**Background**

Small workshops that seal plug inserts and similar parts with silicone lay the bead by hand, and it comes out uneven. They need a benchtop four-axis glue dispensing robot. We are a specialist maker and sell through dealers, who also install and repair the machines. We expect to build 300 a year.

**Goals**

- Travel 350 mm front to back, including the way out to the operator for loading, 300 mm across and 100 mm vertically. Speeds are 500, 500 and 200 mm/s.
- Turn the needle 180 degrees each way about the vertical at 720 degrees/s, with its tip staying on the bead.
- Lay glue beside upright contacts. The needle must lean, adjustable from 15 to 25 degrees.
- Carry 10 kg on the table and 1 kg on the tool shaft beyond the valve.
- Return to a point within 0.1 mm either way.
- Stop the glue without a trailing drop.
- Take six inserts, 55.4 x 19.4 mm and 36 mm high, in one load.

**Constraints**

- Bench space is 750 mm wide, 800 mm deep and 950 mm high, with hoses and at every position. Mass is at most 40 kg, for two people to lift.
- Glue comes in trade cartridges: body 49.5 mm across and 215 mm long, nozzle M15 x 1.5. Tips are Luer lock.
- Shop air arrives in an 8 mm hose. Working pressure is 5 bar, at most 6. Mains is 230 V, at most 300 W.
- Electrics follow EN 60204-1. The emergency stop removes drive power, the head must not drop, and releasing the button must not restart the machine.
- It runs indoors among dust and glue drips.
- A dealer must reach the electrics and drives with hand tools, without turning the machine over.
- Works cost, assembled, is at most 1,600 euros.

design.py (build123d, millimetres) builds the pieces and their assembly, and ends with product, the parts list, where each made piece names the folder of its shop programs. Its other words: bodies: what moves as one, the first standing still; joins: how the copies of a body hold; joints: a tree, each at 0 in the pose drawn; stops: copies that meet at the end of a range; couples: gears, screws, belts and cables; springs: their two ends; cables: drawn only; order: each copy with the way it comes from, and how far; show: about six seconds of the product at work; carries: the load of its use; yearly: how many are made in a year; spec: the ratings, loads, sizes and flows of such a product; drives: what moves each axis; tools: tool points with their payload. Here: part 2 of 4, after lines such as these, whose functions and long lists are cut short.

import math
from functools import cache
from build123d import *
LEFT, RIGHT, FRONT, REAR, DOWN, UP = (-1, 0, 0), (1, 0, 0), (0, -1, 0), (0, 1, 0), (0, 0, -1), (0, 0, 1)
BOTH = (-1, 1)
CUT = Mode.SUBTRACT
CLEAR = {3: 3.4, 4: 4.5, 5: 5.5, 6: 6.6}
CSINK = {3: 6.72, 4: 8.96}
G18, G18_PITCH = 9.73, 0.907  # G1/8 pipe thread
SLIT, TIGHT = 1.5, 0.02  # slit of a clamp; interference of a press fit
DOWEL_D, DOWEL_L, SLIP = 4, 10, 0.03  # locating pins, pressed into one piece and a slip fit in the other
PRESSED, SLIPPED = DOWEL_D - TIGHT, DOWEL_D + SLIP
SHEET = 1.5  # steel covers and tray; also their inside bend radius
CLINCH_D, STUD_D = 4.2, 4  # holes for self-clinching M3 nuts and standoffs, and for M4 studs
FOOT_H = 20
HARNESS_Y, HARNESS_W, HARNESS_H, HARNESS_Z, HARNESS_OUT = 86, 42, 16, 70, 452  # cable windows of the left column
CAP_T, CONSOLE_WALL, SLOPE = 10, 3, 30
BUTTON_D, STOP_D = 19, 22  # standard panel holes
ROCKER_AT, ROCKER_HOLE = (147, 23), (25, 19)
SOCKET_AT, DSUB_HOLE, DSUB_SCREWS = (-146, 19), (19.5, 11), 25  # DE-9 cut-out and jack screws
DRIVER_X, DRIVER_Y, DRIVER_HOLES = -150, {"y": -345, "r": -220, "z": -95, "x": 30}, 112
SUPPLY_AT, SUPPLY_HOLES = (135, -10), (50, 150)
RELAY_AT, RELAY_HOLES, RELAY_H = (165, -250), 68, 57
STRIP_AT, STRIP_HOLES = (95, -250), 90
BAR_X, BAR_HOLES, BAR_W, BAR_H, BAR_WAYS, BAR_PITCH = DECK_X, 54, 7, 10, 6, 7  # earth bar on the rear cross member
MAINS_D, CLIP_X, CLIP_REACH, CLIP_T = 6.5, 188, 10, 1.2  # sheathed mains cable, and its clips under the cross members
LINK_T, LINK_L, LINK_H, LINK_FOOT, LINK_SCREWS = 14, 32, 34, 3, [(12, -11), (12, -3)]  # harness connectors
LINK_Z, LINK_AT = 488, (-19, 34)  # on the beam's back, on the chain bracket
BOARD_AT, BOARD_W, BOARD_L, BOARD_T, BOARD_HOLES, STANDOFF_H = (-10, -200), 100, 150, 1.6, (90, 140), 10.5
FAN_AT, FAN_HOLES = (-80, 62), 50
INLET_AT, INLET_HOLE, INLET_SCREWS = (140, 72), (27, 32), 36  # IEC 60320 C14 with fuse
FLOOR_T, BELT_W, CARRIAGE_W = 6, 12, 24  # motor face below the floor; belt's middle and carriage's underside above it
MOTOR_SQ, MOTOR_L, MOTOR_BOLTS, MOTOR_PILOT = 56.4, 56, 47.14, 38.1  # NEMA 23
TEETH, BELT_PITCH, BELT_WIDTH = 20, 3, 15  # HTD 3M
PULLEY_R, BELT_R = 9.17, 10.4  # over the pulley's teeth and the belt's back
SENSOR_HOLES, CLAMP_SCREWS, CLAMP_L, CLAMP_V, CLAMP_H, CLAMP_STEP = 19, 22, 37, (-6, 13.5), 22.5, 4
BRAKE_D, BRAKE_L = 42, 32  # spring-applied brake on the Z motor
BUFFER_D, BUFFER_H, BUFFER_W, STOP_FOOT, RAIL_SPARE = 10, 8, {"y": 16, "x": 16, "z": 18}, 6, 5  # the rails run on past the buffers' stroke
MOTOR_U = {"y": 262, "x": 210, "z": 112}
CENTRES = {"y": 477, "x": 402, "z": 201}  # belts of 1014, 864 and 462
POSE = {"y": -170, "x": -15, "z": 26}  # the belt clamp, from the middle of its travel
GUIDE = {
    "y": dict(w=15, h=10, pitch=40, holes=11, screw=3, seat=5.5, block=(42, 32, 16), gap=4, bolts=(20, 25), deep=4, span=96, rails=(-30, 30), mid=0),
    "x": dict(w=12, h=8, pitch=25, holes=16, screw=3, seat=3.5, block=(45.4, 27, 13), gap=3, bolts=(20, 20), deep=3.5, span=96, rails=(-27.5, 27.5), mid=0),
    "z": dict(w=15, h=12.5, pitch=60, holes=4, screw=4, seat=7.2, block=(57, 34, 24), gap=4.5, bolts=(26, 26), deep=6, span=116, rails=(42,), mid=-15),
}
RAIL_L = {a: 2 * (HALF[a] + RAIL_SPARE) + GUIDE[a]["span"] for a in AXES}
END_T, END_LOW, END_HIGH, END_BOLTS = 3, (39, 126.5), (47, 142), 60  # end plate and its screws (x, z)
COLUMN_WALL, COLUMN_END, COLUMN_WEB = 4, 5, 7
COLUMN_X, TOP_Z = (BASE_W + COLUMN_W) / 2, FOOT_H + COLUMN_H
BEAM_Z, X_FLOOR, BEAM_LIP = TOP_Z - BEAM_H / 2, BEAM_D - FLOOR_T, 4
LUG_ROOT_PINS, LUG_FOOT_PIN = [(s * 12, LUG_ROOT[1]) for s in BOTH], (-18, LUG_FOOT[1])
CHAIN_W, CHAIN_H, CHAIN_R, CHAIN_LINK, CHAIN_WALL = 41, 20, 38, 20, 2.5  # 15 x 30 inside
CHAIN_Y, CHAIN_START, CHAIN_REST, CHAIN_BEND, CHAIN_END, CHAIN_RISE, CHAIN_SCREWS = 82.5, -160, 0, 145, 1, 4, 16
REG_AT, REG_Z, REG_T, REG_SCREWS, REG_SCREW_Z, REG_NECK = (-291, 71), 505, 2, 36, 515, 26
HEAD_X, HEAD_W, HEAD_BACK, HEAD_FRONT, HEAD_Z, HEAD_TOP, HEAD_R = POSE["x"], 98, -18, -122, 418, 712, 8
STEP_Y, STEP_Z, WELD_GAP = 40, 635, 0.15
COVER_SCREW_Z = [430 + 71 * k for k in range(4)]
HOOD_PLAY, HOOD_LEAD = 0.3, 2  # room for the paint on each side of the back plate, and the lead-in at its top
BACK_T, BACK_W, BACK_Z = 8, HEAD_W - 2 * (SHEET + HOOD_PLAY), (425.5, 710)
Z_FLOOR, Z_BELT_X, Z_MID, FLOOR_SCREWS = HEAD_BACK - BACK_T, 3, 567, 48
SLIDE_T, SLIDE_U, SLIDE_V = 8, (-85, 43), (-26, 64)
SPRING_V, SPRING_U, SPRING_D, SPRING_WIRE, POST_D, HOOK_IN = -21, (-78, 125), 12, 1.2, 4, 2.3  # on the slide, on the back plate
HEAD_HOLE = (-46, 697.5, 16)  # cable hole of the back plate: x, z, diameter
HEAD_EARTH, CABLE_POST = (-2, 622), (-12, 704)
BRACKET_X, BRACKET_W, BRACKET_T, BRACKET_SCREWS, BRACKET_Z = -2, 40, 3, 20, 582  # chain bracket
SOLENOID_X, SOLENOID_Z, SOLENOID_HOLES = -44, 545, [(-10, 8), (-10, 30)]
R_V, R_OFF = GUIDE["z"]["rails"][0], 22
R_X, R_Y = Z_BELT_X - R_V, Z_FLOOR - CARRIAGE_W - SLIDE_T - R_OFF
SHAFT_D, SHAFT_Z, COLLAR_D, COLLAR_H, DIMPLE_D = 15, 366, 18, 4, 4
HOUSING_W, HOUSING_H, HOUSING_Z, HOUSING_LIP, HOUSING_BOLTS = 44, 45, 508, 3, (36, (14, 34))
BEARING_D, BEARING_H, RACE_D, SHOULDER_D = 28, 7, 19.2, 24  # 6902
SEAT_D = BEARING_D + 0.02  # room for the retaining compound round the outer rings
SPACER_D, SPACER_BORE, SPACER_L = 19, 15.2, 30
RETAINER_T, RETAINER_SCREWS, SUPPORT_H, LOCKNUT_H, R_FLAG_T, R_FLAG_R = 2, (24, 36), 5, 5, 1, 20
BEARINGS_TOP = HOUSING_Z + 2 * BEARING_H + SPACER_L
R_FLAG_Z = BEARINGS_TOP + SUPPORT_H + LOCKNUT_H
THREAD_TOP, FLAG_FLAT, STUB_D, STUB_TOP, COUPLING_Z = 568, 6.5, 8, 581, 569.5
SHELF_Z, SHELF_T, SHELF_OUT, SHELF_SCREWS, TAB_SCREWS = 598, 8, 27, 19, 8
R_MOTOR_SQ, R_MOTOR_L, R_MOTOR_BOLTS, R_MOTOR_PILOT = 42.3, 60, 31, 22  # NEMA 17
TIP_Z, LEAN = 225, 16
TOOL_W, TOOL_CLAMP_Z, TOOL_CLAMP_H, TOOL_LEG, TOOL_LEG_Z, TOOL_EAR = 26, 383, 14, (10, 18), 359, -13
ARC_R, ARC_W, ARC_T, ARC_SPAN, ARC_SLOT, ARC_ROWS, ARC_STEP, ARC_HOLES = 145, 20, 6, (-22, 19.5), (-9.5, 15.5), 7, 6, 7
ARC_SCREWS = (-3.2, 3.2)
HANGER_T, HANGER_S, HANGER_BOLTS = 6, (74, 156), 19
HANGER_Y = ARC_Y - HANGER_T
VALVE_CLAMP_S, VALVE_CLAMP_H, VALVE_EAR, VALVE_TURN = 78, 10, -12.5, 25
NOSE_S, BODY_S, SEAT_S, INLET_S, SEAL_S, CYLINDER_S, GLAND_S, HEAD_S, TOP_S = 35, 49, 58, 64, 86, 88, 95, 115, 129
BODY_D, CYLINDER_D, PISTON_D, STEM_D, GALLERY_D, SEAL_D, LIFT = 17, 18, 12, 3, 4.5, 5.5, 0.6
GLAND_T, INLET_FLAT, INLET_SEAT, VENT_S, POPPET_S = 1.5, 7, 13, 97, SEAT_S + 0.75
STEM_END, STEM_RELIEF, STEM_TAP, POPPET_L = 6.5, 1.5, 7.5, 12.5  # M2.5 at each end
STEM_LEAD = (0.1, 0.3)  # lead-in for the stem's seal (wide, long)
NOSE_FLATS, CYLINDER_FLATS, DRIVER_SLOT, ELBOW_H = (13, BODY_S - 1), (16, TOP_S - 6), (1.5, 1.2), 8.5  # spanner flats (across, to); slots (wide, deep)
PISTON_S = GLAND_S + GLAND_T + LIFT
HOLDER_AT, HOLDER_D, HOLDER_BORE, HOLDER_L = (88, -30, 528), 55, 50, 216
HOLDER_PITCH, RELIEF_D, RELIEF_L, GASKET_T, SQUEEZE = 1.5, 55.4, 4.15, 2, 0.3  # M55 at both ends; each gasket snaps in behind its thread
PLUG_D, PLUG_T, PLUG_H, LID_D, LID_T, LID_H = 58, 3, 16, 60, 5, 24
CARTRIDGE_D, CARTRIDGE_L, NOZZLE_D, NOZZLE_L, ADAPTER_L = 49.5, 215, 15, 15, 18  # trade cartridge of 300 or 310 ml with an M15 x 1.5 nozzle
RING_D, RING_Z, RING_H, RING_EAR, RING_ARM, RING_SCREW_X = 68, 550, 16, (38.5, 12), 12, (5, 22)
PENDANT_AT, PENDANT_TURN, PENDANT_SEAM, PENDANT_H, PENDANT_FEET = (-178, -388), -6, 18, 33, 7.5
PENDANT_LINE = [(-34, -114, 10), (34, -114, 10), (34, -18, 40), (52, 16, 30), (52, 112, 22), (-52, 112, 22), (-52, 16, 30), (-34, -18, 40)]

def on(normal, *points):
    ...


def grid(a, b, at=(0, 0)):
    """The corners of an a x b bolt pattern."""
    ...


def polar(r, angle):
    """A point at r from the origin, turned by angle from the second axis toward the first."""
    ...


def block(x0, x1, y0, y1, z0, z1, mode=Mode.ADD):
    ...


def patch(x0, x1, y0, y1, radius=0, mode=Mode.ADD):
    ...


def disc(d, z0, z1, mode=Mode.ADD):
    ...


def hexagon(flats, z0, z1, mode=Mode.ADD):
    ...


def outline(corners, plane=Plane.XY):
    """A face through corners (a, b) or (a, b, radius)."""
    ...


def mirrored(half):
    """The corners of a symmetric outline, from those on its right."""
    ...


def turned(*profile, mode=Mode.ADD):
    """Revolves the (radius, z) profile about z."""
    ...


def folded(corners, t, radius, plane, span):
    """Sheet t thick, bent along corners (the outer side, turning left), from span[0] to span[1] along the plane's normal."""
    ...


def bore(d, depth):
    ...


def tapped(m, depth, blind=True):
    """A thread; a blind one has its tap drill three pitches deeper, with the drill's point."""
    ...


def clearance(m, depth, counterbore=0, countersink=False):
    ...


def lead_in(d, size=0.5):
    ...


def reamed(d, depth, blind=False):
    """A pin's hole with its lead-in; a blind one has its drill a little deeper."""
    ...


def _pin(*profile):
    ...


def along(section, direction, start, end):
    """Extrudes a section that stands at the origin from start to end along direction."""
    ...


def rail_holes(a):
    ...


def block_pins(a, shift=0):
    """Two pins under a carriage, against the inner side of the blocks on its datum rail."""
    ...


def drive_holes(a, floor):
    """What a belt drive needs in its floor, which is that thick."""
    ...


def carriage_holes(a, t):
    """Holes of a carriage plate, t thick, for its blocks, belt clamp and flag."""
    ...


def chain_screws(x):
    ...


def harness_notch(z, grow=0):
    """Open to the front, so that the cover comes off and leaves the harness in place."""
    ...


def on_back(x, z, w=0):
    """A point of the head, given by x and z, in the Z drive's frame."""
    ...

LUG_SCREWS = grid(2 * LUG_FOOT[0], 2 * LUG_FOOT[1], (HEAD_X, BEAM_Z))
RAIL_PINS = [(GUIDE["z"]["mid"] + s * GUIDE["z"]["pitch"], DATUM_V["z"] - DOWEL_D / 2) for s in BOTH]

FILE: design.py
def make_back_plate():
    (u0, v0, _), (u1, v1, _) = on_back(HEAD_X + BACK_W / 2, BACK_Z[0]), on_back(HEAD_X - BACK_W / 2, BACK_Z[1])
    with BuildPart() as p:
        with BuildSketch() as s:
            patch(u0, u1, v0, v1)
            chamfer(s.vertices().group_by(Axis.X)[-1], HOOD_LEAD)
        extrude(amount=-BACK_T)
        with BuildSketch(Plane.XY.offset(-BACK_T)):
            patch(MOTOR_U["z"] - 29, u1 + 10, v0 - 10, 29, 4.5)  # seat of the motor
        extrude(amount=BACK_T - FLOOR_T, mode=CUT)
        drive_holes("z", BACK_T)
        with on(UP, *[on_back(x, z) for x, z in LUG_SCREWS]):
            clearance(5, BACK_T, 5.2)
        with on(DOWN, *[on_back(HEAD_X + k * LUG_FOOT_PIN[0], BEAM_Z + k * LUG_FOOT_PIN[1], -BACK_T) for k in BOTH]):
            reamed(SLIPPED, BACK_T)
        with on(UP, *[(u, v, 0) for u, v in RAIL_PINS]):
            reamed(PRESSED, BACK_T)
        with on(UP, on_back(*HEAD_HOLE[:2])):
            bore(HEAD_HOLE[2], BACK_T)
        with on(UP, (SPRING_U[1], SPRING_V, 0), on_back(*HEAD_EARTH), on_back(*CABLE_POST), *[on_back(BRACKET_X + s * BRACKET_SCREWS / 2, BRACKET_Z) for s in BOTH]):
            tapped(4, BACK_T, False)
        with on(UP, *[on_back(x, RING_Z + RING_H / 2) for x in RING_SCREW_X]):
            tapped(5, BACK_T, False)
        with on(UP, *[on_back(SOLENOID_X + x, SOLENOID_Z + z) for x, z in SOLENOID_HOLES]):
            tapped(3, BACK_T, False)
        for v, normal in ((v0, FRONT), (v1, REAR)):
            with on(normal, *[(z - Z_MID, v, -BACK_T / 2) for z in COVER_SCREW_Z]):
                tapped(3, 5.5)
        with on(LEFT, *[on_back(HEAD_X + s * FLOOR_SCREWS / 2, BACK_Z[0], -BACK_T / 2) for s in BOTH]):
            tapped(3, 5.5)
    return p.part


def head_plan(back, gap, corner=0):
    """The inside of the cover seen from above, smaller by the gap, from its front to back."""
    half, front, r = HEAD_W / 2 - SHEET - gap, HEAD_FRONT - HEAD_BACK + SHEET + gap, HEAD_R - SHEET
    return outline([(-half, back), (-half, front, r), (half, front, r), (half, back, corner)])


def make_head_cover():
    half, front, step, high = HEAD_W / 2, HEAD_FRONT - HEAD_BACK, STEP_Y - HEAD_BACK, HEAD_TOP - HEAD_Z
    with BuildPart() as p:
        folded([(-half, step), (-half, front), (half, front), (half, step)], SHEET, HEAD_R - SHEET, Plane.XY, (0, high))
        block(-half, half, 0, step, 0, STEP_Z - HEAD_Z, CUT)
        block(0, half, 0, step, 0, high, CUT)  # the step's right cheek is welded on, so that the brake's punch clears it
        with on(LEFT, *[(-half, -BACK_T / 2, z - HEAD_Z) for z in COVER_SCREW_Z]):
            clearance(3, HEAD_W)
    return p.part


def make_head_lid():
    with BuildPart() as p:
        extrude(head_plan(STEP_Y - HEAD_BACK - SHEET - WELD_GAP, WELD_GAP, SHEET), SHEET, dir=DOWN)
    return p.part


def make_head_back():
    """The back and the right cheek of the step; its notch goes down over the Z motor's brake."""
    step, half = STEP_Y - HEAD_BACK, HEAD_W / 2
    with BuildPart() as p:
        folded([(half, 0), (half, step), (SHEET - half, step)], SHEET, SHEET, Plane.XY, (STEP_Z - HEAD_TOP, 0))
        with BuildSketch(Plane.XZ.offset(-step)), Locations((Z_BELT_X - HEAD_X, STEP_Z - HEAD_TOP)):
            SlotCenterToCenter(2 * (Z_MID + MOTOR_U["z"] - STEP_Z), BRAKE_D + 2, rotation=90)
        extrude(amount=SHEET, mode=CUT)
    return p.part


def make_head_floor():
    with BuildPart() as p:
        extrude(head_plan(0, 2 * HOOD_PLAY), SHEET, dir=DOWN)
        with on(UP, (R_X - HEAD_X, R_Y - HEAD_BACK, 0)):
            bore(SHAFT_D + 5, SHEET)
        with on(UP, *[(s * FLOOR_SCREWS / 2, -BACK_T / 2, 0) for s in BOTH]):
            clearance(3, SHEET)
    return p.part


CHAIN_TOP = TOP_Z + CHAIN_RISE + 2 * CHAIN_R  # underside of the chain's upper run


def make_chain_bracket():
    with BuildPart() as p:
        folded([(CHAIN_Y + CHAIN_W / 2 - HEAD_BACK, 0), (0, 0), (0, BRACKET_Z - 8 - CHAIN_TOP)], BRACKET_T, BRACKET_T, Plane.YZ, (-BRACKET_W / 2, BRACKET_W / 2))
        with on(FRONT, *[(s * BRACKET_SCREWS / 2, 0, BRACKET_Z - CHAIN_TOP) for s in BOTH]):
            clearance(4, BRACKET_T)
        with on(UP, *[(x - BRACKET_X, y - HEAD_BACK, 0) for x, y in chain_screws(CHAIN_END + CHAIN_LINK / 2) + [(LINK_AT[0] + x, LINK_AT[1] + y) for x, y in LINK_SCREWS]]):
            tapped(3, BRACKET_T, False)
    return p.part


SLIDE_Z = Z_MID + POSE["z"]
HOUSING_SCREWS = [(s * HOUSING_BOLTS[0] / 2, z) for s in BOTH for z in HOUSING_BOLTS[1]]
SLIDE_PINS = block_pins("z", 20)
R_UNIT_PINS = [(z - SLIDE_Z, R_V - (HOUSING_W + DOWEL_D) / 2) for z in (HOUSING_Z + 5, HOUSING_Z + HOUSING_H - 3, SHELF_Z + SHELF_T / 2)]  # housing and shelf lie against one row


def make_z_slide():
    with BuildPart() as p:
        with BuildSketch():
            patch(*SLIDE_U, *SLIDE_V, 3)
            patch(-70, -24, -14, 10, 6.5, CUT)
        extrude(amount=SLIDE_T)
        carriage_holes("z", SLIDE_T)
        with on(UP, (SPRING_U[0], SPRING_V, SLIDE_T), *[(HOUSING_Z + z - SLIDE_Z, R_V + x, SLIDE_T) for x, z in HOUSING_SCREWS]):
            tapped(4, SLIDE_T, False)
        with on(DOWN, *[(SHELF_Z + SHELF_T / 2 - SLIDE_Z, R_V + s * SHELF_SCREWS / 2, 0) for s in BOTH]):
            clearance(4, SLIDE_T, countersink=True)
        with on(UP, *[(u, v, SLIDE_T) for u, v in R_UNIT_PINS]):
            reamed(PRESSED, SLIDE_T)
        with on(DOWN, *[(u, v, 0) for u, v in SLIDE_PINS]):
            reamed(PRESSED, SLIDE_T)
    return p.part


def housing_plan(z):
    with BuildSketch(Plane.XY.offset(z)) as s:
        patch(-HOUSING_W / 2, HOUSING_W / 2, R_OFF - HOUSING_W, R_OFF, 1)
        Circle(SHOULDER_D / 2, mode=CUT)
    return s.sketch


def make_r_housing():
    """One bore takes both bearings; a wave washer under the retainer preloads them against its lip, and retaining compound sets them so."""
    with BuildPart() as p:
        extrude(housing_plan(-HOUSING_LIP), HOUSING_LIP + HOUSING_H)
        with on(UP, (0, 0, HOUSING_H)):
            bore(SEAT_D, HOUSING_H)  # H7
            lead_in(SEAT_D)
        with on(UP, *[(x, y, HOUSING_H) for x, y in grid(*RETAINER_SCREWS)]):
            tapped(3, 5)
        with on(FRONT, *[(x, R_OFF - HOUSING_W, z) for x, z in HOUSING_SCREWS]):
            clearance(4, HOUSING_W)
    return p.part


def make_bearing_spacer():
    """Between the inner rings, so that the locknut tightens on a solid stack."""
    with BuildPart() as p:
        turned((SPACER_BORE / 2, 0), (SPACER_D / 2, 0), (SPACER_D / 2, SPACER_L - 0.3), (SPACER_D / 2 - 0.3, SPACER_L), (SPACER_BORE / 2, SPACER_L))
    return p.part


def make_bearing_retainer():
    with BuildPart() as p:
        extrude(housing_plan(0), RETAINER_T)
        with on(UP, *[(x, y, RETAINER_T) for x, y in grid(*RETAINER_SCREWS)]):
            clearance(3, RETAINER_T)
    return p.part


def make_r_shaft():
    """Its origin is at the lower end."""
    r, collar, seat, top = SHAFT_D / 2, HOUSING_Z - COLLAR_H - SHAFT_Z, HOUSING_Z - SHAFT_Z, THREAD_TOP - SHAFT_Z
    end = STUB_TOP - SHAFT_Z
    with BuildPart() as p:
        turned((0, 0), (r - 1, 0), (r, 1), (r, collar), (COLLAR_D / 2, collar), (COLLAR_D / 2, seat), (r, seat), (r, top - 0.8), (r - 0.8, top),
               (STUB_D / 2, top), (STUB_D / 2, end - 0.5), (STUB_D / 2 - 0.5, end), (0, end))
        block(FLAG_FLAT, r, -r, r, R_FLAG_Z - 1 - SHAFT_Z, top, CUT)  # flat that clocks the flag
        with on(RIGHT, (r, 0, TOOL_CLAMP_Z + TOOL_CLAMP_H / 2 - SHAFT_Z)):
            add(_pin((DIMPLE_D / 2, 0), (0, -DIMPLE_D / 2)), mode=CUT)  # seat of the cone screw that finds the tool's height and angle
    return p.part


def make_motor_shelf():
    with BuildPart() as p:
        with BuildSketch():
            patch(-HOUSING_W / 2, HOUSING_W / 2, -SHELF_OUT, R_OFF, 1)
        extrude(amount=SHELF_T)
        with on(UP, (0, 0, SHELF_T)):
            bore(R_MOTOR_PILOT + 0.1, SHELF_T)
            lead_in(R_MOTOR_PILOT + 0.1)
        with on(UP, *[(x, y, SHELF_T) for x, y in grid(R_MOTOR_BOLTS, R_MOTOR_BOLTS)]):
            clearance(3, SHELF_T)
        with on(REAR, *[(s * SHELF_SCREWS / 2, R_OFF, SHELF_T / 2) for s in BOTH]):
            tapped(4, 9)
        with on(FRONT, *[(s * TAB_SCREWS / 2, -SHELF_OUT, SHELF_T / 2) for s in BOTH]):
            tapped(3, 7)
    return p.part


R_SENSOR_Z = R_FLAG_Z + R_FLAG_T / 2


def make_sensor_tab():
    """Hangs from the shelf and holds the R sensor, which is at its origin."""
    with BuildPart() as p:
        with BuildSketch(Plane.XZ):
            patch(-9, 9, -15, SHELF_Z + SHELF_T - R_SENSOR_Z, 2)
            Circle(4.5 / 2, mode=CUT)
        extrude(amount=END_T)
        with on(REAR, *[(s * TAB_SCREWS / 2, 0, SHELF_Z + SHELF_T / 2 - R_SENSOR_Z) for s in BOTH]):
            clearance(3, END_T)
        with on(REAR, *[(0, 0, s * SENSOR_HOLES / 2) for s in BOTH]):
            tapped(3, END_T, False)
    return p.part


def make_r_flag():
    """Half a disc with its edge at home: the sensor is dark on one side of zero and lit on the other."""
    with BuildPart() as p:
        with BuildSketch():
            Circle(R_FLAG_R)
            patch(-R_FLAG_R, 0, -R_FLAG_R, R_FLAG_R, mode=CUT)
            Circle(11)
            Circle(SHAFT_D / 2 + 0.15, mode=CUT)
            patch(FLAG_FLAT + 0.15, 9, -5, 5)
        extrude(amount=R_FLAG_T)
    return p.part


# Tool bracket
ARC_BOLTS = [(x, TIP_Z + z) for x, z in (polar(ARC_R, a) for a in ARC_SCREWS)]
HANGER_SCREWS = [polar(ARC_R + i * ARC_ROWS, j * ARC_STEP / 2) for i in BOTH for j in BOTH]


def make_shaft_clamp():
    """A slit clamp with a leg behind the shaft for the arc."""
    half = TOOL_W / 2
    with BuildPart() as p:
        extrude(outline([(-half, TOOL_LEG[1]), (-half, -20, 3), (half, -20, 3), (half, TOOL_LEG[1])]), TOOL_CLAMP_H, dir=UP)
        block(-half, half, *TOOL_LEG, TOOL_LEG_Z - TOOL_CLAMP_Z, 0)
        with on(UP, (0, 0, TOOL_CLAMP_H)):
            bore(SHAFT_D, TOOL_CLAMP_H)  # H7
            lead_in(SHAFT_D)
        block(-SLIT / 2, SLIT / 2, -21, 0, 0, TOOL_CLAMP_H, CUT)
        with on(RIGHT, (half, TOOL_EAR, TOOL_CLAMP_H / 2)):
            clearance(4, half, 4.5)
        with on(LEFT, (-half, TOOL_EAR, TOOL_CLAMP_H / 2)):
            tapped(4, half, False)
        with on(RIGHT, (half, 0, TOOL_CLAMP_H / 2)):
            tapped(4, half, False)  # cone screw
        with on(REAR, *[(x, TOOL_LEG[1], z - TOOL_CLAMP_Z) for x, z in ARC_BOLTS]):
            tapped(4, TOOL_LEG[1] - TOOL_LEG[0], False)
    return p.part


def make_arc():
    """Its slot sets the valve's lean from 12 to 28 degrees without moving the tip; the rows of holes take the hanger on either side of the leg."""
    with BuildPart() as p:
        with BuildSketch(Plane.XZ):
            with BuildLine():
                CenterArc((0, 0), ARC_R, 90 - ARC_SPAN[1], ARC_SPAN[1] - ARC_SPAN[0])
            trace(line_width=ARC_W)
            fillet(vertices(), 3)
            SlotArc(Edge.make_three_point_arc(*[polar(ARC_R, a) for a in (ARC_SLOT[0], 0, ARC_SLOT[1])]), CLEAR[4], mode=CUT)
        extrude(amount=-ARC_T)
        holes = [polar(ARC_R + s * ARC_ROWS, (k - 0.5) * ARC_STEP - LEAN) for s in BOTH for k in range(ARC_HOLES)]
        with on(FRONT, *[(x, 0, z) for x, z in holes]):
            tapped(3, ARC_T, False)
    return p.part


def make_hanger():
    with BuildPart() as p:
        with BuildSketch(Plane.XZ):
            patch(-TOOL_W / 2, TOOL_W / 2, *HANGER_S, 2)
        extrude(amount=-HANGER_T)
        with on(FRONT, *[(x, 0, z) for x, z in HANGER_SCREWS]):
            clearance(3, HANGER_T)
        with on(FRONT, *[(s * HANGER_BOLTS / 2, 0, VALVE_CLAMP_S + VALVE_CLAMP_H / 2) for s in BOTH]):
            clearance(3, HANGER_T)
    return p.part


def make_valve_clamp():
    half = TOOL_W / 2
    with BuildPart() as p:
        with BuildSketch():
            add(outline([(-half, HANGER_Y), (-half, -17, 2), (half, -17, 2), (half, HANGER_Y)]))
            Circle(BODY_D / 2, mode=CUT)
            patch(-SLIT / 2, SLIT / 2, -18, 0, mode=CUT)
        extrude(amount=VALVE_CLAMP_H)
        with on(UP, (0, 0, VALVE_CLAMP_H)):
            lead_in(BODY_D)
        with on(RIGHT, (half, VALVE_EAR, VALVE_CLAMP_H / 2)):
            clearance(3, half, 3.5)
        with on(LEFT, (-half, VALVE_EAR, VALVE_CLAMP_H / 2)):
            tapped(3, half, False)
        with on(REAR, *[(s * HANGER_BOLTS / 2, HANGER_Y, VALVE_CLAMP_H / 2) for s in BOTH]):
            tapped(3, 7)
    return p.part


# Valve
def spanner_flats(across, z0, z1):
    for s in BOTH:
        block(-across, across, s * across / 2, s * across, z0, z1, CUT)


def driver_slot(end, way):
    block(-DRIVER_SLOT[0] / 2, DRIVER_SLOT[0] / 2, -PISTON_D, PISTON_D, end, end + way * DRIVER_SLOT[1], CUT)


def make_valve_nose():
    with BuildPart() as p:
        turned((3, NOSE_S), (5, NOSE_S), (7.25, BODY_S - 4), (7.25, BODY_S), (5.3, BODY_S), (5.3, BODY_S + 1.5), (6, BODY_S + 1.5), (6, BODY_S + 5.3), (5.3, BODY_S + 6),
               (5.3, SEAT_S - 0.8), (4, SEAT_S - 0.8), (4, NOSE_S + 8), (3, NOSE_S + 8))
        spanner_flats(NOSE_FLATS[0], NOSE_S, NOSE_FLATS[1])
    return p.part


def make_valve_body():
    r = BODY_D / 2
    with BuildPart() as p:
        turned((6, BODY_S), (r - 0.5, BODY_S), (r, BODY_S + 0.5), (r, CYLINDER_S), (6.35, CYLINDER_S), (6.35, CYLINDER_S + 1.5), (7, CYLINDER_S + 1.5), (7, GLAND_S - 0.7), (6.3, GLAND_S),
               (SEAL_D / 2 + 0.4, GLAND_S), (SEAL_D / 2, GLAND_S - 1.2), (SEAL_D / 2, SEAL_S), (STEM_D / 2 + 0.05, SEAL_S), (STEM_D / 2 + 0.05, INLET_S + 4), (GALLERY_D / 2, INLET_S + 4),
               (GALLERY_D / 2, SEAT_S + 0.5), (GALLERY_D / 2 + 0.5, SEAT_S), (5.5, SEAT_S), (5.5, BODY_S + 6.5), (6, BODY_S + 6.5))
        with on(FRONT, (0, -r, INLET_S)):
            bore(INLET_SEAT, r - INLET_FLAT)  # spot face
            bore(5, r)
            bore(6, r - 3)  # M6 glue inlet
    return p.part


def make_valve_cylinder():
    r = CYLINDER_D / 2
    with BuildPart() as p:
        turned((7, CYLINDER_S), (r - 0.5, CYLINDER_S), (r, CYLINDER_S + 0.5), (r, TOP_S - 0.8), (r - 0.8, TOP_S), (2.5, TOP_S), (2.5, HEAD_S + 8.5),
               (PISTON_D / 2, HEAD_S + 8.5), (PISTON_D / 2, GLAND_S + 4.5), (6.5, GLAND_S + 3), (6.5, GLAND_S + 0.5), (7, GLAND_S + 0.5))
        with on(REAR, (0, r, VENT_S)):
            bore(1.5, r - 4)  # vents the spring's room below the bore's lead-in, where no seal passes
        spanner_flats(*CYLINDER_FLATS, TOP_S)
    return p.part


def make_piston():
    r = PISTON_D / 2 - 0.04
    with BuildPart() as p:
        turned((0, PISTON_S), (3, PISTON_S), (3, HEAD_S), (r, HEAD_S), (r, HEAD_S + 2.5), (4.75, HEAD_S + 2.5), (4.75, HEAD_S + 4.5), (r, HEAD_S + 4.5),
               (r, HEAD_S + 6.6), (r - 0.4, HEAD_S + 7), (0, HEAD_S + 7))
        with on(DOWN, (0, 0, PISTON_S)):
            tapped(2.5, STEM_TAP)
        driver_slot(HEAD_S + 7, -1)
    return p.part


def make_stem():
    """Poppet and piston are screwed against its square shoulders, which set the lift; the seal goes on over the upper one."""
    with BuildPart() as p:
        r, low, high, (wide, long) = STEM_D / 2, POPPET_S, PISTON_S, STEM_LEAD
        end = [(0.95, 0), (0.95, STEM_RELIEF), (1.25, STEM_RELIEF), (1.25, STEM_END - 0.3), (0.95, STEM_END), (0, STEM_END)]
        turned(*[(x, low - z) for x, z in reversed(end)], (r, low), (r, high - long), (r - wide, high), *[(x, high + z) for x, z in end])
    return p.part


def make_poppet():
    """Its thread is blind, so that no glue gets past the seat."""
    low = POPPET_S - POPPET_L
    with BuildPart() as p:
        turned((0, low), (2.9, low), (3.2, low + 0.3), (3.2, POPPET_S - 1.2), (2, POPPET_S), (0, POPPET_S))
        with on(UP, (0, 0, POPPET_S)):
            tapped(2.5, STEM_TAP)
        driver_slot(low, 1)
    return p.part


def make_gland():
    with BuildPart() as p:
        r = STEM_D / 2 + 0.05
        turned((r, SEAL_S + 2), (SEAL_D / 2 - 0.35, SEAL_S + 2), (SEAL_D / 2 - 0.05, SEAL_S + 2.3), (SEAL_D / 2 - 0.05, GLAND_S), (5, GLAND_S), (5, GLAND_S + GLAND_T), (r, GLAND_S + GLAND_T))
    return p.part


VALVE_SPRING = dict(wire=1.0, outer=9, active_coils=7, free_length=30, fitted_length=HEAD_S - GLAND_S - GLAND_T)
Z_SPRING = dict(wire=SPRING_WIRE, outer=SPRING_D, active_coils=96, free_length=136, initial_tension=6, fitted_length=SPRING_U[1] - SPRING_U[0] - POSE["z"] - 2 * HOOK_IN)


def coil(spring):
    with BuildPart() as p:
        disc(spring["outer"], 0, spring["fitted_length"])
        disc(spring["outer"] - 2 * spring["wire"], 0, spring["fitted_length"], CUT)
    return p.part


def make_valve_spring():
    return coil(VALVE_SPRING)


def make_z_spring():
    return coil(Z_SPRING)


# Cartridge holder; heights run from the plug's underside
# Both ends seal on the tube, and the cartridge's rim stays clear of the cap: the air stands all round the cartridge, whose wall takes no load
TUBE_Z = PLUG_T + GASKET_T - SQUEEZE  # the cartridge's shoulder is drawn down to here by its adapter
TUBE_TOP = TUBE_Z + HOLDER_L
CEILING = TUBE_TOP + GASKET_T - SQUEEZE
LID_TOP = CEILING + LID_T
LID_Z = LID_TOP - LID_H


def make_holder_tube():
    r, inner = HOLDER_D / 2, HOLDER_BORE / 2
    with BuildPart() as p:
        turned((inner, TUBE_Z), (r - 1, TUBE_Z), (r, TUBE_Z + 1), (r, TUBE_TOP - 1), (r - 1, TUBE_TOP), (inner, TUBE_TOP))
    return p.part


def make_holder_plug():
    r, hole, start = PLUG_D / 2, NOZZLE_D / 2 + 0.25, PLUG_T + RELIEF_L
    with BuildPart() as p:
        turned((hole, 0), (r - 1, 0), (r, 1), (r, PLUG_H - 0.5), (r - 0.5, PLUG_H), (HOLDER_D / 2, PLUG_H), (HOLDER_D / 2, start), (RELIEF_D / 2, start), (RELIEF_D / 2, PLUG_T), (hole, PLUG_T))
    return p.part


def make_holder_cap():
    r, start = LID_D / 2, CEILING - RELIEF_L
    with BuildPart() as p:
        turned((HOLDER_D / 2, LID_Z), (r - 1, LID_Z), (r, LID_Z + 1), (r, LID_TOP - 1.5), (r - 1.5, LID_TOP), (G18 / 2, LID_TOP), (G18 / 2, CEILING),
               (RELIEF_D / 2, CEILING), (RELIEF_D / 2, start), (HOLDER_D / 2, start))
    return p.part


def gasket(hole):
    with BuildPart() as p:
        disc(HOLDER_D, 0, GASKET_T)
        disc(hole, 0, GASKET_T, CUT)
    return p.part


def make_holder_gasket():
    return gasket(HOLDER_BORE)


def make_plug_gasket():
    return gasket(NOZZLE_D + 1)


def make_holder_clamp():
    """A slit ring with an arm that reaches behind the back plate."""
    ear, wide = RING_EAR
    near, far, tip = HEAD_BACK - HOLDER_AT[1], HEAD_BACK + RING_ARM - HOLDER_AT[1], RING_SCREW_X[0] - 9 - HOLDER_AT[0]
    with BuildPart() as p:
        with BuildSketch() as s:
            Circle(RING_D / 2)
            patch(0, ear + 4.5, -wide, wide, 2)
            patch(tip, 0, near, far, 1)
            fillet([v for v in s.vertices() if abs(math.hypot(v.X, v.Y) - RING_D / 2) < 0.01], 4.5)
            Circle(HOLDER_D / 2, mode=CUT)
            patch(0, ear + 10, -SLIT / 2, SLIT / 2, mode=CUT)
        extrude(amount=RING_H)
        with on(UP, (0, 0, RING_H)):
            lead_in(HOLDER_D)
        with on(FRONT, (ear, -wide, RING_H / 2)):
            clearance(4, wide)
        with on(REAR, (ear, wide, RING_H / 2)):
            tapped(4, wide, False)
        with on(REAR, *[(x - HOLDER_AT[0], far, RING_H / 2) for x in RING_SCREW_X]):
            clearance(5, RING_ARM)
    return p.part


def make_motion_board():
    with BuildPart() as p:
        with BuildSketch():
            Rectangle(BOARD_W, BOARD_L)
            with Locations(*grid(*BOARD_HOLES)):
                Circle(3.2 / 2, mode=CUT)
        extrude(amount=BOARD_T)
    return p.part


# Bought parts: fasteners
HEADS = {"ISO4762": {3: (5.5, 3), 4: (7, 4), 5: (8.5, 5), 6: (10, 6)}, "ISO7380": {3: (5.7, 1.65), 4: (7.6, 2.2), 5: (9.5, 2.75)}}
FLANGED = "flanged button screw"  # ISO 7380-2, for slots
SERRATED = "serrated flange screw"  # its teeth bite through paint
CONE = "cone point set screw"  # ISO 4027
KEYS = {"ISO4762": {3: 2.5, 4: 3, 5: 4, 6: 5}, "ISO7380": {3: 2, 4: 2.5, 5: 3}, FLANGED: {4: 2.5}, SERRATED: {5: 3}, "ISO10642": {3: 2, 4: 2.5}, "ISO4026": {4: 2}, CONE: {4: 2}}

@cache
def make_screw(name):
    kind, size = name.rsplit(" ", 1)
    d, length = (float(v) for v in size.lstrip("M").split("x"))
    r, tip = d / 2, [(0, -length), (0.38 * d, -length), (d / 2, 0.12 * d - length)]
    with BuildPart() as p:
        if kind == "ISO4762":
            wide, top = HEADS[kind][d]
            turned(*tip, (r, 0), (wide / 2, 0), (wide / 2, 0.9 * top), (0.45 * wide, top), (0, top))
        elif kind in ("ISO7380", FLANGED, SERRATED):
            wide, top = HEADS["ISO7380"][d]
            turned(*tip, (r, 0), (wide / 2, 0), (wide / 2, 0.15 * top), (0.36 * wide, 0.8 * top, 0.3 * d), (0.22 * wide, top), (0, top))
            if kind != "ISO7380":
                disc(2.35 * d, 0, 0.2 * d)
        elif kind == "ISO4017":
            turned(*tip, (r, 0), (0, 0))
            hexagon(1.75 * d, 0, 0.7 * d)
        elif kind == "ISO10642":
            top = 0
            turned(*tip, (r, r - CSINK[d] / 2), (CSINK[d] / 2, 0), (0, 0))
        elif kind in ("ISO4026", CONE):
            top = 0
            turned(*([(0, -length), (r, r - length)] if kind == CONE else tip), (r, 0), (0, 0))
        else:
            turned((0, -length), (0.4, -length), (r, 0.8 * d - length), (r, 0), (0.95 * d, 0), (0.95 * d, 0.4 * d), (0.6 * d, 0.75 * d), (0, 0.75 * d))
        if kind in KEYS:
            hexagon(KEYS[kind][d], top - 0.45 * d, top, CUT)
    return p.part


@cache
def make_ring(outer, inner, high):
    with BuildPart() as p:
        disc(outer, 0, high)
        if inner:
            disc(inner, 0, high, CUT)
    return p.part


@cache
def make_nut(d, flats, high):
    with BuildPart() as p:
        hexagon(flats, 0, high)
        disc(d, 0, high, CUT)
    return p.part


@cache
def make_dowel(d, length):
    with BuildPart() as p:
        disc(d, 0, length)
        chamfer(p.edges().filter_by(GeomType.CIRCLE), 0.1 * d)
    return p.part


def make_clinch_nut():
    with BuildPart() as p:
        disc(6.3, 0, 1.5)
        disc(CLINCH_D, -0.9, 0)
        disc(3, -0.9, 1.5, CUT)
    return p.part


def make_o_ring(inner, cord):
    with BuildPart() as p:
        Torus((inner + cord) / 2, cord / 2)
    return p.part


def make_t_nut():
    with BuildPart() as p:
        block(-6.75, 6.75, -8, 8, -5.5, 0)
        block(-3.9, 3.9, -8, 8, 0, 2)
        disc(6, -5.5, 2, CUT)
    return p.part


def make_locknut():
    with BuildPart() as p:
        turned((7.5, 0), (10.5, 0), (12.5, 1), (12.5, LOCKNUT_H), (7.5, LOCKNUT_H))
        with PolarLocations(12.5, 4):
            Box(4, 4, 2 * LOCKNUT_H, mode=CUT)
    return p.part


def make_bearing_ring(outer):
    play = 0.05 if outer else 0
    with BuildPart() as p:
        add(make_ring(BEARING_D, RACE_D + 2 * play, BEARING_H) if outer else make_ring(RACE_D, SHAFT_D, BEARING_H))
        with Locations((0, 0, BEARING_H / 2)):
            Torus(RACE_D / 2 - 0.6, 1 + play, mode=CUT if outer else Mode.ADD)
    return p.part


def make_wave_washer():
    t, high = 0.3, HOUSING_Z + HOUSING_H - BEARINGS_TOP + 0.2
    rims = [Edge.make_spline([Vector(*polar(r, a), (high - t) * math.sin(math.radians(1.5 * a)) ** 2) for a in range(0, 360, 10)], periodic=True) for r in (11.5, BEARING_D / 2 - 0.2)]
    with BuildPart() as p:
        add(Solid.extrude(Face.make_surface_from_curves(*rims), Vector(0, 0, t)))
    return p.part


def make_foot():
    with BuildPart() as p:
        turned((6, -FOOT_H), (11.5, -FOOT_H, 1.5), (14, 0), (3.3, 0), (3.3, -10), (6, -10))
    return p.part


def make_buffer():
    with BuildPart() as p:
        disc(BUFFER_D, 0, BUFFER_H)
        disc(4, -6, 0)
    return p.part


def make_spring_post():
    with BuildPart() as p:
        hexagon(7, 0, 4)
        disc(POST_D, -5.5, 19)
        disc(6, 19, 20.5)
    return p.part


def make_cable_post():
    with BuildPart() as p:
        hexagon(7, 0, 50)
        disc(4, -5.5, 0)
    return p.part


def make_grommet():
    d = HEAD_HOLE[2]
    with BuildPart() as p:
        disc(d, -BACK_T, 0)
        for z in (0, -BACK_T - 1.5):
            disc(d + 3, z, z + 1.5)
        disc(d - 3, -BACK_T - 1.5, 1.5, CUT)
    return p.part


def make_window_grommet():
    with BuildPart() as p:
        for grow, z, high, mode in ((0, -COLUMN_WALL, COLUMN_WALL, Mode.ADD), (2, 0, 1, Mode.ADD), (2, -COLUMN_WALL - 1, 1, Mode.ADD), (-1, -COLUMN_WALL - 1, COLUMN_WALL + 2, CUT)):
            with BuildSketch(Plane.XY.offset(z)):
                RectangleRounded(HARNESS_W + 2 * grow, HARNESS_H + 2 * grow, 5 + grow)
            extrude(amount=high, mode=mode)
    return p.part


def make_cable_clip():
    r = MAINS_D / 2
    with BuildPart() as p:
        with BuildSketch(Plane.XZ):
            patch(-5, CLIP_REACH, -CLIP_T, 0)
            with Locations((CLIP_REACH, -r - CLIP_T)):
                Circle(r + CLIP_T)
                Circle(r, mode=CUT)
        extrude(amount=5, both=True)
        with on(UP, (0, 0, 0)):
            clearance(4, CLIP_T)
    return p.part


def make_edge_trim():
    """Its lips are closer than the sheet is thick."""
    with BuildPart() as p:
        extrude(harness_notch(0), SHEET, dir=DOWN)
        for z in (-0.1, -SHEET - 1):
            extrude(harness_notch(z, 3), 1.1, dir=UP)
        extrude(harness_notch(1, -1), SHEET + 2, dir=DOWN, mode=CUT)
    return p.part


# Bought parts: motion
def stator(square, length, corner, pilot, shaft):
    with BuildPart() as p:
        with BuildSketch():
            Rectangle(square, square)
            chamfer(vertices(), corner)
        extrude(amount=-length)
        disc(pilot, 0, 1.6)
        disc(shaft + 0.1, -20, 1.6, CUT)
    return p.part


def lead_socket(place):
    """The keyed socket for a motor's lead."""
    with Locations(place):
        block(-7, 7, -5, 5, 0, 6)
        block(-6, 6, -3.5, 3, 1.5, 6, CUT)
        block(-1.5, 1.5, 3, 4, 1.5, 6, CUT)


MOTOR_SOCKET, Z_SOCKET, R_SOCKET = (Location(Plane(at, x_dir=REAR, z_dir=way)) for at, way in (
    ((-MOTOR_SQ / 2, 0, 11 - MOTOR_L), LEFT), ((-MOTOR_SQ / 2, 10, -20), LEFT), ((R_MOTOR_SQ / 2, 0, 8 - R_MOTOR_L), RIGHT)))


def make_stator(socket=MOTOR_SOCKET):
    with BuildPart() as p:
        add(stator(MOTOR_SQ, MOTOR_L, 2, MOTOR_PILOT, 8))
        with BuildSketch(Plane.XY.offset(-5)), Locations(*grid(MOTOR_SQ + 1, MOTOR_SQ + 1)):
            RectangleRounded(19.5, 19.5, 5)
        extrude(amount=5 - MOTOR_L, mode=CUT)
        with on(UP, *[(x, y, 0) for x, y in grid(MOTOR_BOLTS, MOTOR_BOLTS)]):
            bore(5, 5)
        lead_socket(socket)
    return p.part


def make_z_stator():
    """Its brake closes when the power goes, and holds 52 N at the belt; slide and rated load weigh 29 N."""
    with BuildPart() as p:
        add(make_stator(Z_SOCKET))
        disc(BRAKE_D, -MOTOR_L - BRAKE_L, -MOTOR_L)
    return p.part


def make_r_stator():
    with BuildPart() as p:
        add(stator(R_MOTOR_SQ, R_MOTOR_L, 4, R_MOTOR_PILOT, 5))
        with on(UP, *[(x, y, 0) for x, y in grid(R_MOTOR_BOLTS, R_MOTOR_BOLTS)]):
            bore(3, 4.6)
        lead_socket(R_SOCKET)
    return p.part


def make_rotor(d, flat):
    with BuildPart() as p:
        disc(d, -19.9, 24)
        if flat:
            block(d / 2 - flat, d, -d, d, 3, 24, CUT)
    return p.part


def toothed(middle, wide, flange):
    """The rim of an HTD 3M wheel, between its flanges."""
    with BuildSketch(Plane.XY.offset(middle - wide / 2)) as s:
        Circle(PULLEY_R)
        with PolarLocations(PULLEY_R - 0.35, TEETH, 180 / TEETH):
            Circle(0.9, mode=CUT)
    extrude(s.sketch, wide)
    for k in BOTH:
        disc(24, middle + k * wide / 2, middle + k * (wide / 2 + flange))


PULLEY_SCREW_Z = 5.75


def make_pulley():
    with BuildPart() as p:
        disc(18, 2.5, 9)
        toothed(FLOOR_T + BELT_W, 16, 1)
        disc(8, 0, 30, CUT)
        for normal in (RIGHT, REAR):
            with on(normal, (9 * normal[0], 9 * normal[1], PULLEY_SCREW_Z)):
                bore(4, 7)
    return p.part


def make_idler_wheel():
    with BuildPart() as p:
        toothed(BELT_W, 15.6, 0.8)
        disc(10.1, 0, 24, CUT)
    return p.part


def make_belt(a):
    with BuildPart() as p:
        with BuildSketch(Plane.XY.offset(BELT_W)), Locations((MOTOR_U[a] - CENTRES[a] / 2, 0)):
            SlotCenterToCenter(CENTRES[a], 2 * BELT_R)
            SlotCenterToCenter(CENTRES[a], 2 * PULLEY_R, mode=CUT)
        extrude(amount=BELT_WIDTH / 2, both=True)
    return p.part


def rail_section(a, play=0):
    w, h = GUIDE[a]["w"] / 2 + play, GUIDE[a]["h"]
    return outline(mirrored([(w, 0), (w, h - 3.8), (w - 1, h - 2.8), (w - 1, h - 2.2), (w, h - 1.2), (w, h + play)]), Plane.YZ)


def make_rail(a):
    g = GUIDE[a]
    with BuildPart() as p:
        along(rail_section(a), RIGHT, -RAIL_L[a] / 2, RAIL_L[a] / 2)
        with on(UP, *[(u - g["mid"], 0, g["h"]) for u, v in rail_holes(a) if v == g["rails"][0]]):
            bore(CLEAR[g["screw"]], g["h"])
            bore(1.5 * g["screw"] + 1.5, g["h"] - g["seat"])
    return p.part


def make_block(a):
    g = GUIDE[a]
    length, wide, high = g["block"]
    with BuildPart() as p:
        block(5 - length / 2, length / 2 - 5, -wide / 2, wide / 2, g["gap"], high)
        block(-length / 2, length / 2, 0.3 - wide / 2, wide / 2 - 0.3, g["gap"], high - 0.4)  # end caps and wipers
        extrude(rail_section(a, 0.04), length, both=True, mode=CUT)
        with on(UP, *[(u, v, high) for u, v in grid(*g["bolts"])]):
            bore(g["screw"], g["deep"])
    return p.part


def make_sensor():
    with BuildPart() as p:
        block(-3.5, 3.5, -13, 13, 0, 2)
        block(-3.5, 3.5, -6.5, 6.5, 2, 13)
        block(-4, 4, -2.5, 2.5, 5, 13, CUT)
        with on(UP, *[(0, s * SENSOR_HOLES / 2, 2) for s in BOTH]):
            bore(3.2, 2)
    return p.part


COUPLING_SCREWS = [(6.6, -3, 4.5), (6.6, -3, 20.5)]


def make_coupling():
    with BuildPart() as p:
        disc(20, 0, 25)
        disc(STUB_D, 0, 12, CUT)
        disc(5, 12, 25, CUT)
        for x, y, z in COUPLING_SCREWS:
            block(0, 11, -0.5, 0.5, z - 4.5, z + 4.5, CUT)
            with on(FRONT, (x, y, z)):
                bore(CLEAR[3], 3)
                bore(3, 13)
                disc(5.8, 0, 8, CUT)
        for z in (9, 15.2):
            block(-2, 11, -11, 11, z, z + 0.8, CUT)
    return p.part


def chain(run, end):
    """Links along a run; the one that starts at end (x, z) is an end bracket."""
    joints = [Plane(run @ t, x_dir=run % t, z_dir=REAR) for t in (k * CHAIN_LINK / run.length for k in range(1, round(run.length / CHAIN_LINK)))]
    with BuildPart() as p:
        with BuildSketch(Plane(run @ 0, x_dir=REAR, z_dir=RIGHT)):
            Rectangle(CHAIN_W, CHAIN_H)
            Rectangle(30, CHAIN_H - 2 * CHAIN_WALL, mode=CUT)
        sweep(path=run)
        with Locations(*joints):
            Box(5, CHAIN_H + 2, 30, mode=CUT)  # gaps between the cross bars
            with Locations(*[(0, 0, s * CHAIN_W / 2) for s in BOTH]):
                Box(1, CHAIN_H + 2, 2, mode=CUT)
        with on(DOWN, *[(x, y - CHAIN_Y, end[1]) for x, y in chain_screws(end[0] + CHAIN_LINK / 2)]):
            bore(CLEAR[3], CHAIN_WALL)
            with Locations((0, 0, CHAIN_WALL - CHAIN_H)):
                bore(6.5, CHAIN_WALL)
    return p.part


def make_chain_fixed_run():
    """The links that never leave the tray."""
    return chain(Wire([Edge.make_line((CHAIN_START, 0, CHAIN_H / 2), (CHAIN_REST, 0, CHAIN_H / 2))]), (CHAIN_START, 0))


def make_chain_moving_run():
    """The upper run and the bend, which go with the head."""
    axis = CHAIN_RISE + CHAIN_R + CHAIN_H / 2
    with BuildLine(Plane.XZ) as path:
        Line((CHAIN_END, axis + CHAIN_R), (CHAIN_BEND, axis + CHAIN_R))
        CenterArc((CHAIN_BEND, axis), CHAIN_R, 90, -180)
    return chain(path.wire(), (CHAIN_END, CHAIN_TOP - TOP_Z))


# Bought parts: electrics
def make_driver():
    with BuildPart() as p:
        block(-37.75, 37.75, -59, 59, 0, 3)
        block(-37.75, 27.75, -51, 51, 3, 34)
        for y0, y1 in ((-45, -10), (15, 45)):
            block(27.75, 37.75, y0, y1, 8, 24)  # plug-in terminals: supply and motor; signals
        with Locations((-5, 0, 34)), GridLocations(8, 1, 7, 1):
            Box(4, 90, 6, mode=CUT)
        with on(UP, *[(0, s * DRIVER_HOLES / 2, 3) for s in BOTH]):
            clearance(3, 3)
    return p.part


def make_supply():
    with BuildPart() as p:
        block(-57.5, 57.5, -107.5, 107.5, 0, 30)
        block(-55, 55, -107.5, -90, 6, 30, CUT)
        with Locations((0, -99, 13)), GridLocations(9.5, 1, 9, 1):
            Box(8.5, 13, 14)  # terminals
        block(-42, 42, -92.5, -90, 6, 22)
        with on(UP, (-15, 50, 30)):
            bore(56, 1)  # fan
        with on(DOWN, *[(x, y, 0) for x, y in grid(*SUPPLY_HOLES)]):
            bore(4, 5.2)
    return p.part


def flanged(wide, pitch, long, high):
    with BuildPart() as p:
        block(-wide / 2, wide / 2, -pitch / 2 - 5, pitch / 2 + 5, 0, 3)
        block(-wide / 2, wide / 2, -long / 2, long / 2, 3, high)
        with on(UP, *[(0, s * pitch / 2, 3) for s in BOTH]):
            clearance(3, 3)
    return p.part


def make_relay():
    return flanged(45, RELAY_HOLES, 58, RELAY_H)


def make_terminal_strip():
    with BuildPart() as p:
        add(flanged(22, STRIP_HOLES, 78, 17))
        with Locations((0, 0, 17)), GridLocations(1, 9.5, 1, 8):
            Box(22, 8, 12, mode=CUT)
    return p.part


def make_earth_lug():
    with BuildPart() as p:
        disc(9, 0, 0.8)
        block(-12, 0, -2, 2, 0, 0.8)
        block(-18, -9, -2.5, 2.5, 0, 5)
        disc(4.3, 0, 1, CUT)
    return p.part


def bar_way(k):
    return (k - (BAR_WAYS - 1) / 2) * BAR_PITCH


def make_earth_bar():
    """Each earth wire has a hole and a clamping screw of its own."""
    with BuildPart() as p:
        block(-BAR_HOLES / 2 - 4, BAR_HOLES / 2 + 4, -BAR_W / 2, BAR_W / 2, 0, BAR_H)
        with on(FRONT, *[(bar_way(k), -BAR_W / 2, BAR_H / 2) for k in range(BAR_WAYS)]):
            bore(4.5, BAR_W)
        with Locations(*[(bar_way(k), 0) for k in range(BAR_WAYS)]):
            disc(5.5, BAR_H, BAR_H + 3)
            block(-3, 3, -0.4, 0.4, BAR_H + 2, BAR_H + 3, CUT)
        with on(UP, *[(s * BAR_HOLES / 2, 0, BAR_H) for s in BOTH]):
            clearance(4, BAR_H)
    return p.part


def link_tongue(mode=Mode.ADD):
    block(1.5 - LINK_T / 2, LINK_T / 2 - 1.5, -6, LINK_L / 2, 4, LINK_H - 1.5, mode)
    block(-1, 1, -6, 4, 2, 4, mode)  # key


def make_harness_socket():
    with BuildPart() as p:
        block(-LINK_T / 2, LINK_T / 2, -LINK_L / 2, 4, 0, LINK_H)
        block(0, LINK_SCREWS[0][0] + 4, -LINK_L / 2, 4, 0, LINK_FOOT)
        link_tongue(CUT)
        with on(UP, *[(x, y, LINK_FOOT) for x, y in LINK_SCREWS]):
            clearance(3, LINK_FOOT)
    return p.part


def make_harness_plug():
    with BuildPart() as p:
        link_tongue()
        block(0, LINK_T / 2 + 2, 10, 13, 14, 22)
        block(LINK_T / 2, LINK_T / 2 + 2, 0, 13, 14, 22)  # latch
    return p.part


def make_fan():
    with BuildPart() as p:
        with BuildSketch():
            RectangleRounded(60, 60, 4)
            Circle(28.5, mode=CUT)
            Circle(12.5)
            with Locations(*grid(FAN_HOLES, FAN_HOLES)):
                Circle(1.65, mode=CUT)
        extrude(amount=15)
        block(-29, 29, -1.5, 1.5, 0, 2)
        with Locations((0, 0, 8.5)), PolarLocations(19.5, 7):
            Box(15, 13, 1, rotation=(35, 0, 0))
    return p.part


def make_inlet():
    with BuildPart() as p:
        with BuildSketch():
            RectangleRounded(45, 37, 4)
        extrude(amount=3)
        with BuildSketch():
            RectangleRounded(INLET_HOLE[0] - 0.5, INLET_HOLE[1] - 0.5, 2)
        extrude(amount=-26)
        with BuildSketch(Plane.XY.offset(3)):
            add(outline(mirrored([(12, -3), (12, 8), (7, 13)])))
        extrude(amount=-17, mode=CUT)
        with Locations((-7, 3, -7), (7, 3, -7), (0, 7, -7)):
            Box(2, 4, 14)
        block(-11, 11, -14, -6, 3, 4)  # fuse drawer
        with on(UP, *[(s * INLET_SCREWS / 2, 0, 3) for s in BOTH]):
            clearance(3, 3)
    return p.part


def make_button():
    with BuildPart() as p:
        turned((0, 1.7), (7, 1.7), (7, 1), (7.6, 1), (7.6, 1.8), (9.5, 1.8), (10.9, 0.5), (10.9, 0), (BUTTON_D / 2, 0), (BUTTON_D / 2, -12), (8, -12), (8, -28), (0, -28))
    return p.part


def make_stop_body():
    with BuildPart() as p:
        turned((5, 10), (12, 10, 1), (12.5, 0), (STOP_D / 2, 0), (STOP_D / 2, -12), (10.5, -12), (10.5, -36), (0, -36), (0, 2), (5, 2))
    return p.part


def make_stop_head():
    with BuildPart() as p:
        turned((0, 2), (5, 2), (5, 12), (13.5, 12, 0.8), (13.5, 21, 3), (0, 22.5))
        with Locations((0, 0, 16)), PolarLocations(14, 18):
            Cylinder(1, 8, mode=CUT)
    return p.part


def make_rocker_frame():
    w, h = ROCKER_HOLE
    with BuildPart() as p:
        with BuildSketch():
            RectangleRounded(w + 3, h + 3, 1)
        extrude(amount=2)
        with BuildSketch():
            RectangleRounded(w - 0.2, h - 0.2, 2.2)
        extrude(amount=-22)
        along(outline(mirrored([(w / 2 + 0.5, -CONSOLE_WALL), (w / 2 - 0.2, -9)]), Plane.XZ), REAR, -4, 4)  # snap wings
        block(-9, 9, -7.5, 7.5, -2, 2, CUT)
    return p.part


def make_rocker_paddle():
    with BuildPart() as p:
        along(outline([(-9, -2), (9, -2), (9, 2.2), (0, 3), (-8, 6), (-9, 5)], Plane.XZ), REAR, -7.5, 7.5)
    return p.part


def make_socket():
    with BuildPart() as p:
        with BuildSketch():
            RectangleRounded(31, 12.5, 1)
        extrude(amount=1)
        with BuildSketch(Plane.XY.offset(-10)):
            RectangleRounded(DSUB_HOLE[0] - 0.5, DSUB_HOLE[1] - 0.5, 2.2)
        extrude(amount=15.5)
        with on(UP, (0, 0, 5.5)):
            block(-8.1, 8.1, -3.8, 3.8, -4.5, 0, CUT)
        with on(UP, *[(s * DSUB_SCREWS / 2, 0, 1) for s in BOTH]):
            bore(3.2, 1)
    return p.part


def make_jack_screw():
    with BuildPart() as p:
        hexagon(4.8, 0, 4.5)
        disc(3, -5, 0)
        disc(3, 0.8, 4.5, CUT)
    return p.part


PLUG_L = 34


def make_plug():
    """Moulded hood with its strain relief and two thumb screws."""
    with BuildPart() as p:
        block(-8, 8, -3.7, 3.7, -4, 0)
        with BuildSketch():
            RectangleRounded(32, 15, 3)
        extrude(amount=9)
        for z, w in ((9, 21), (22, 15)):
            with BuildSketch(Plane.XY.offset(z)):
                RectangleRounded(w, 14, 3)
        loft()
        turned((0, 22), *[c for k in range(4) for r in [6 - 0.5 * k] for c in ((r, 22 + 3 * k), (r, 24 + 3 * k), (r - 1, 24 + 3 * k), (r - 1, 25 + 3 * k))], (0, PLUG_L))
        with Locations(*[(s * DSUB_SCREWS / 2, 0) for s in BOTH]):
            disc(3, -3, 0)
            disc(6.5, 9, 29)
            block(-4, 4, -0.5, 0.5, 27.5, 29, CUT)
    return p.part


def pendant_port(mode=Mode.ADD):
    block(-17, 17, PENDANT_LINE[0][1], PENDANT_LINE[0][1] + 8, PENDANT_SEAM - 7, PENDANT_SEAM + 7, mode)


PENDANT_KEYS = [(-19 + 9.6 * i, -36 - 12 * j, 8) for i in range(5) for j in range(4)] + [(x, y, 13) for x in (-17, 0, 17) for y in (20, 7, -6, -20)]


def make_pendant_top():
    with BuildPart() as p:
        extrude(outline(PENDANT_LINE, Plane.XY.offset(PENDANT_SEAM)), PENDANT_H - PENDANT_SEAM, dir=UP)
        fillet(p.faces().sort_by(Axis.Z)[-1].edges(), 8)
        block(-33, 33, 34, 94, PENDANT_H - 1, PENDANT_H, CUT)
        block(-24.5, 24.5, -79, 27, PENDANT_H - 1, PENDANT_H, CUT)
        pendant_port(CUT)
    return p.part


def make_pendant_bottom():
    with BuildPart() as p:
        extrude(outline(PENDANT_LINE, Plane.XY.offset(PENDANT_FEET)), PENDANT_SEAM - PENDANT_FEET, dir=UP)
        fillet(p.faces().sort_by(Axis.Z)[0].edges(), 3)
        for half, y in ((32, 98), (22, -40)):
            block(-half, half, y - 5, y + 5, 0, PENDANT_FEET)
        pendant_port(CUT)
    return p.part


def make_pendant_screen():
    with BuildPart() as p:
        block(-33, 33, 34, 94, PENDANT_H - 1, PENDANT_H - 0.3)
    return p.part


def make_pendant_keys():
    with BuildPart() as p:
        block(-24.5, 24.5, -79, 27, PENDANT_H - 1, PENDANT_H - 0.3)
        with BuildSketch(Plane.XY.offset(PENDANT_H - 0.3)):
            for x, y, wide in PENDANT_KEYS:
                patch(x - wide / 2, x + wide / 2, y - 4.75, y + 4.75, 1.5)
        extrude(amount=1.2)
    return p.part


def make_pendant_port():
    end = PENDANT_LINE[0][1]
    with BuildPart() as p:
        pendant_port()
        block(-8.1, 8.1, end, end + 4.5, PENDANT_SEAM - 3.8, PENDANT_SEAM + 3.8, CUT)
        with on(FRONT, *[(s * DSUB_SCREWS / 2, end, PENDANT_SEAM) for s in BOTH]):
            bore(3, 4)
    return p.part


# Bought parts: air and glue
def make_fitting(thread, flats, tube, high):
    with BuildPart() as p:
        disc(thread, -4 if thread < 8 else -6, 0)
        hexagon(flats, 0, high - 3)
        disc(flats - 0.5, high - 3, high)
        disc(min(tube - 1.5, thread - 2.5), -7, high, CUT)
        disc(tube, 2, high, CUT)
    return p.part


def make_elbow(thread, flats, high):
    """Its tube leaves toward -y."""
    with BuildPart() as p:
        disc(thread, -4 if thread < 8 else -6, 0)
        hexagon(flats, 0, 4.5)
        disc(flats, 4.5, high + flats / 2 + 0.5)
        with on(FRONT, (0, 0, high)):
            disc(flats + 0.6, 1, 1.5 * flats)
            disc(2.5, 0, 1.5 * flats, CUT)
            disc(4, 5, 1.5 * flats, CUT)
        disc(2.5, -7, high + 2, CUT)
    return p.part


BRANCH = 5.2


def make_y_fitting():
    with BuildPart() as p:
        disc(10, -16, 0)
        with BuildSketch(Plane.XY.offset(-3)):
            SlotCenterToCenter(2 * BRANCH, 10)
        extrude(amount=6)
        with Locations(*[(s * BRANCH, 0) for s in BOTH]):
            disc(10, 3, 16)
            disc(4, 0, 16, CUT)
        disc(4, -16, 0, CUT)
        block(-BRANCH, BRANCH, -1, 1, -1.5, 1, CUT)
    return p.part


REG_PORT_Z = -22.5


def make_regulator():
    with BuildPart() as p:
        turned((0, -43), (17, -43), (17, -1), (16, 0), (REG_NECK / 2, 0), (REG_NECK / 2, 11), (11, 11), (11, 14), (12.5, 14), (12, 36, 1.5), (0, 37))
        block(-17.5, 17.5, -17.5, 17.5, -34, -11)
        disc(31, -43, -37, CUT)  # thread for the bowl
        disc(9, -48, -37)  # and for the filter
        with Locations((0, 0, 28)), PolarLocations(14, 8):
            Cylinder(2.6, 20, mode=CUT)
        for normal in (LEFT, FRONT, REAR):
            with on(normal, (17.5 * normal[0], 17.5 * normal[1], REG_PORT_Z)):
                bore(G18, 8)
                bore(4, 19)
    return p.part


def make_regulator_bowl():
    with BuildPart() as p:
        turned((15.5, -37), (15.5, -43), (15, -88, 5), (4.5, -88), (4.5, -96, 2), (1, -97), (1, -105), (0, -105), (0, -86), (13, -86, 3), (13.5, -37))
    return p.part


def make_gauge():
    with BuildPart() as p:
        disc(G18, -6, 0)
        hexagon(11, 0, 4)
        turned((0, 4), (18.5, 4, 3), (18.5, 27, 0.5), (16.2, 27), (16.2, 25.5), (17, 25.5), (17, 24), (0, 24))
    return p.part


def make_gauge_dial():
    with BuildPart() as p:
        disc(34, 24, 25.5)
        with Locations((0, 0, 25.5)), PolarLocations(14, 11, -45, 270, endpoint=True):
            Box(3.5, 0.6, 0.6, mode=CUT)
        block(-0.5, 0.5, -3, 12, 25.5, 26)
    return p.part


SOLENOID_PORTS = [(5, 12), (5, 32)]  # from the regulator, to the valve


def make_solenoid():
    with BuildPart() as p:
        block(-14, 14, 0, 18, 0, 45)
        block(-11, 11, 0, 22, 45, 74)
        with on(REAR, *[(x, 18, z) for x, z in SOLENOID_PORTS]):
            disc(9, 0, 9)
            disc(4, 0, 9, CUT)
        with on(REAR, *[(x, 18, z) for x, z in SOLENOID_HOLES]):
            clearance(3, 18)
    return p.part
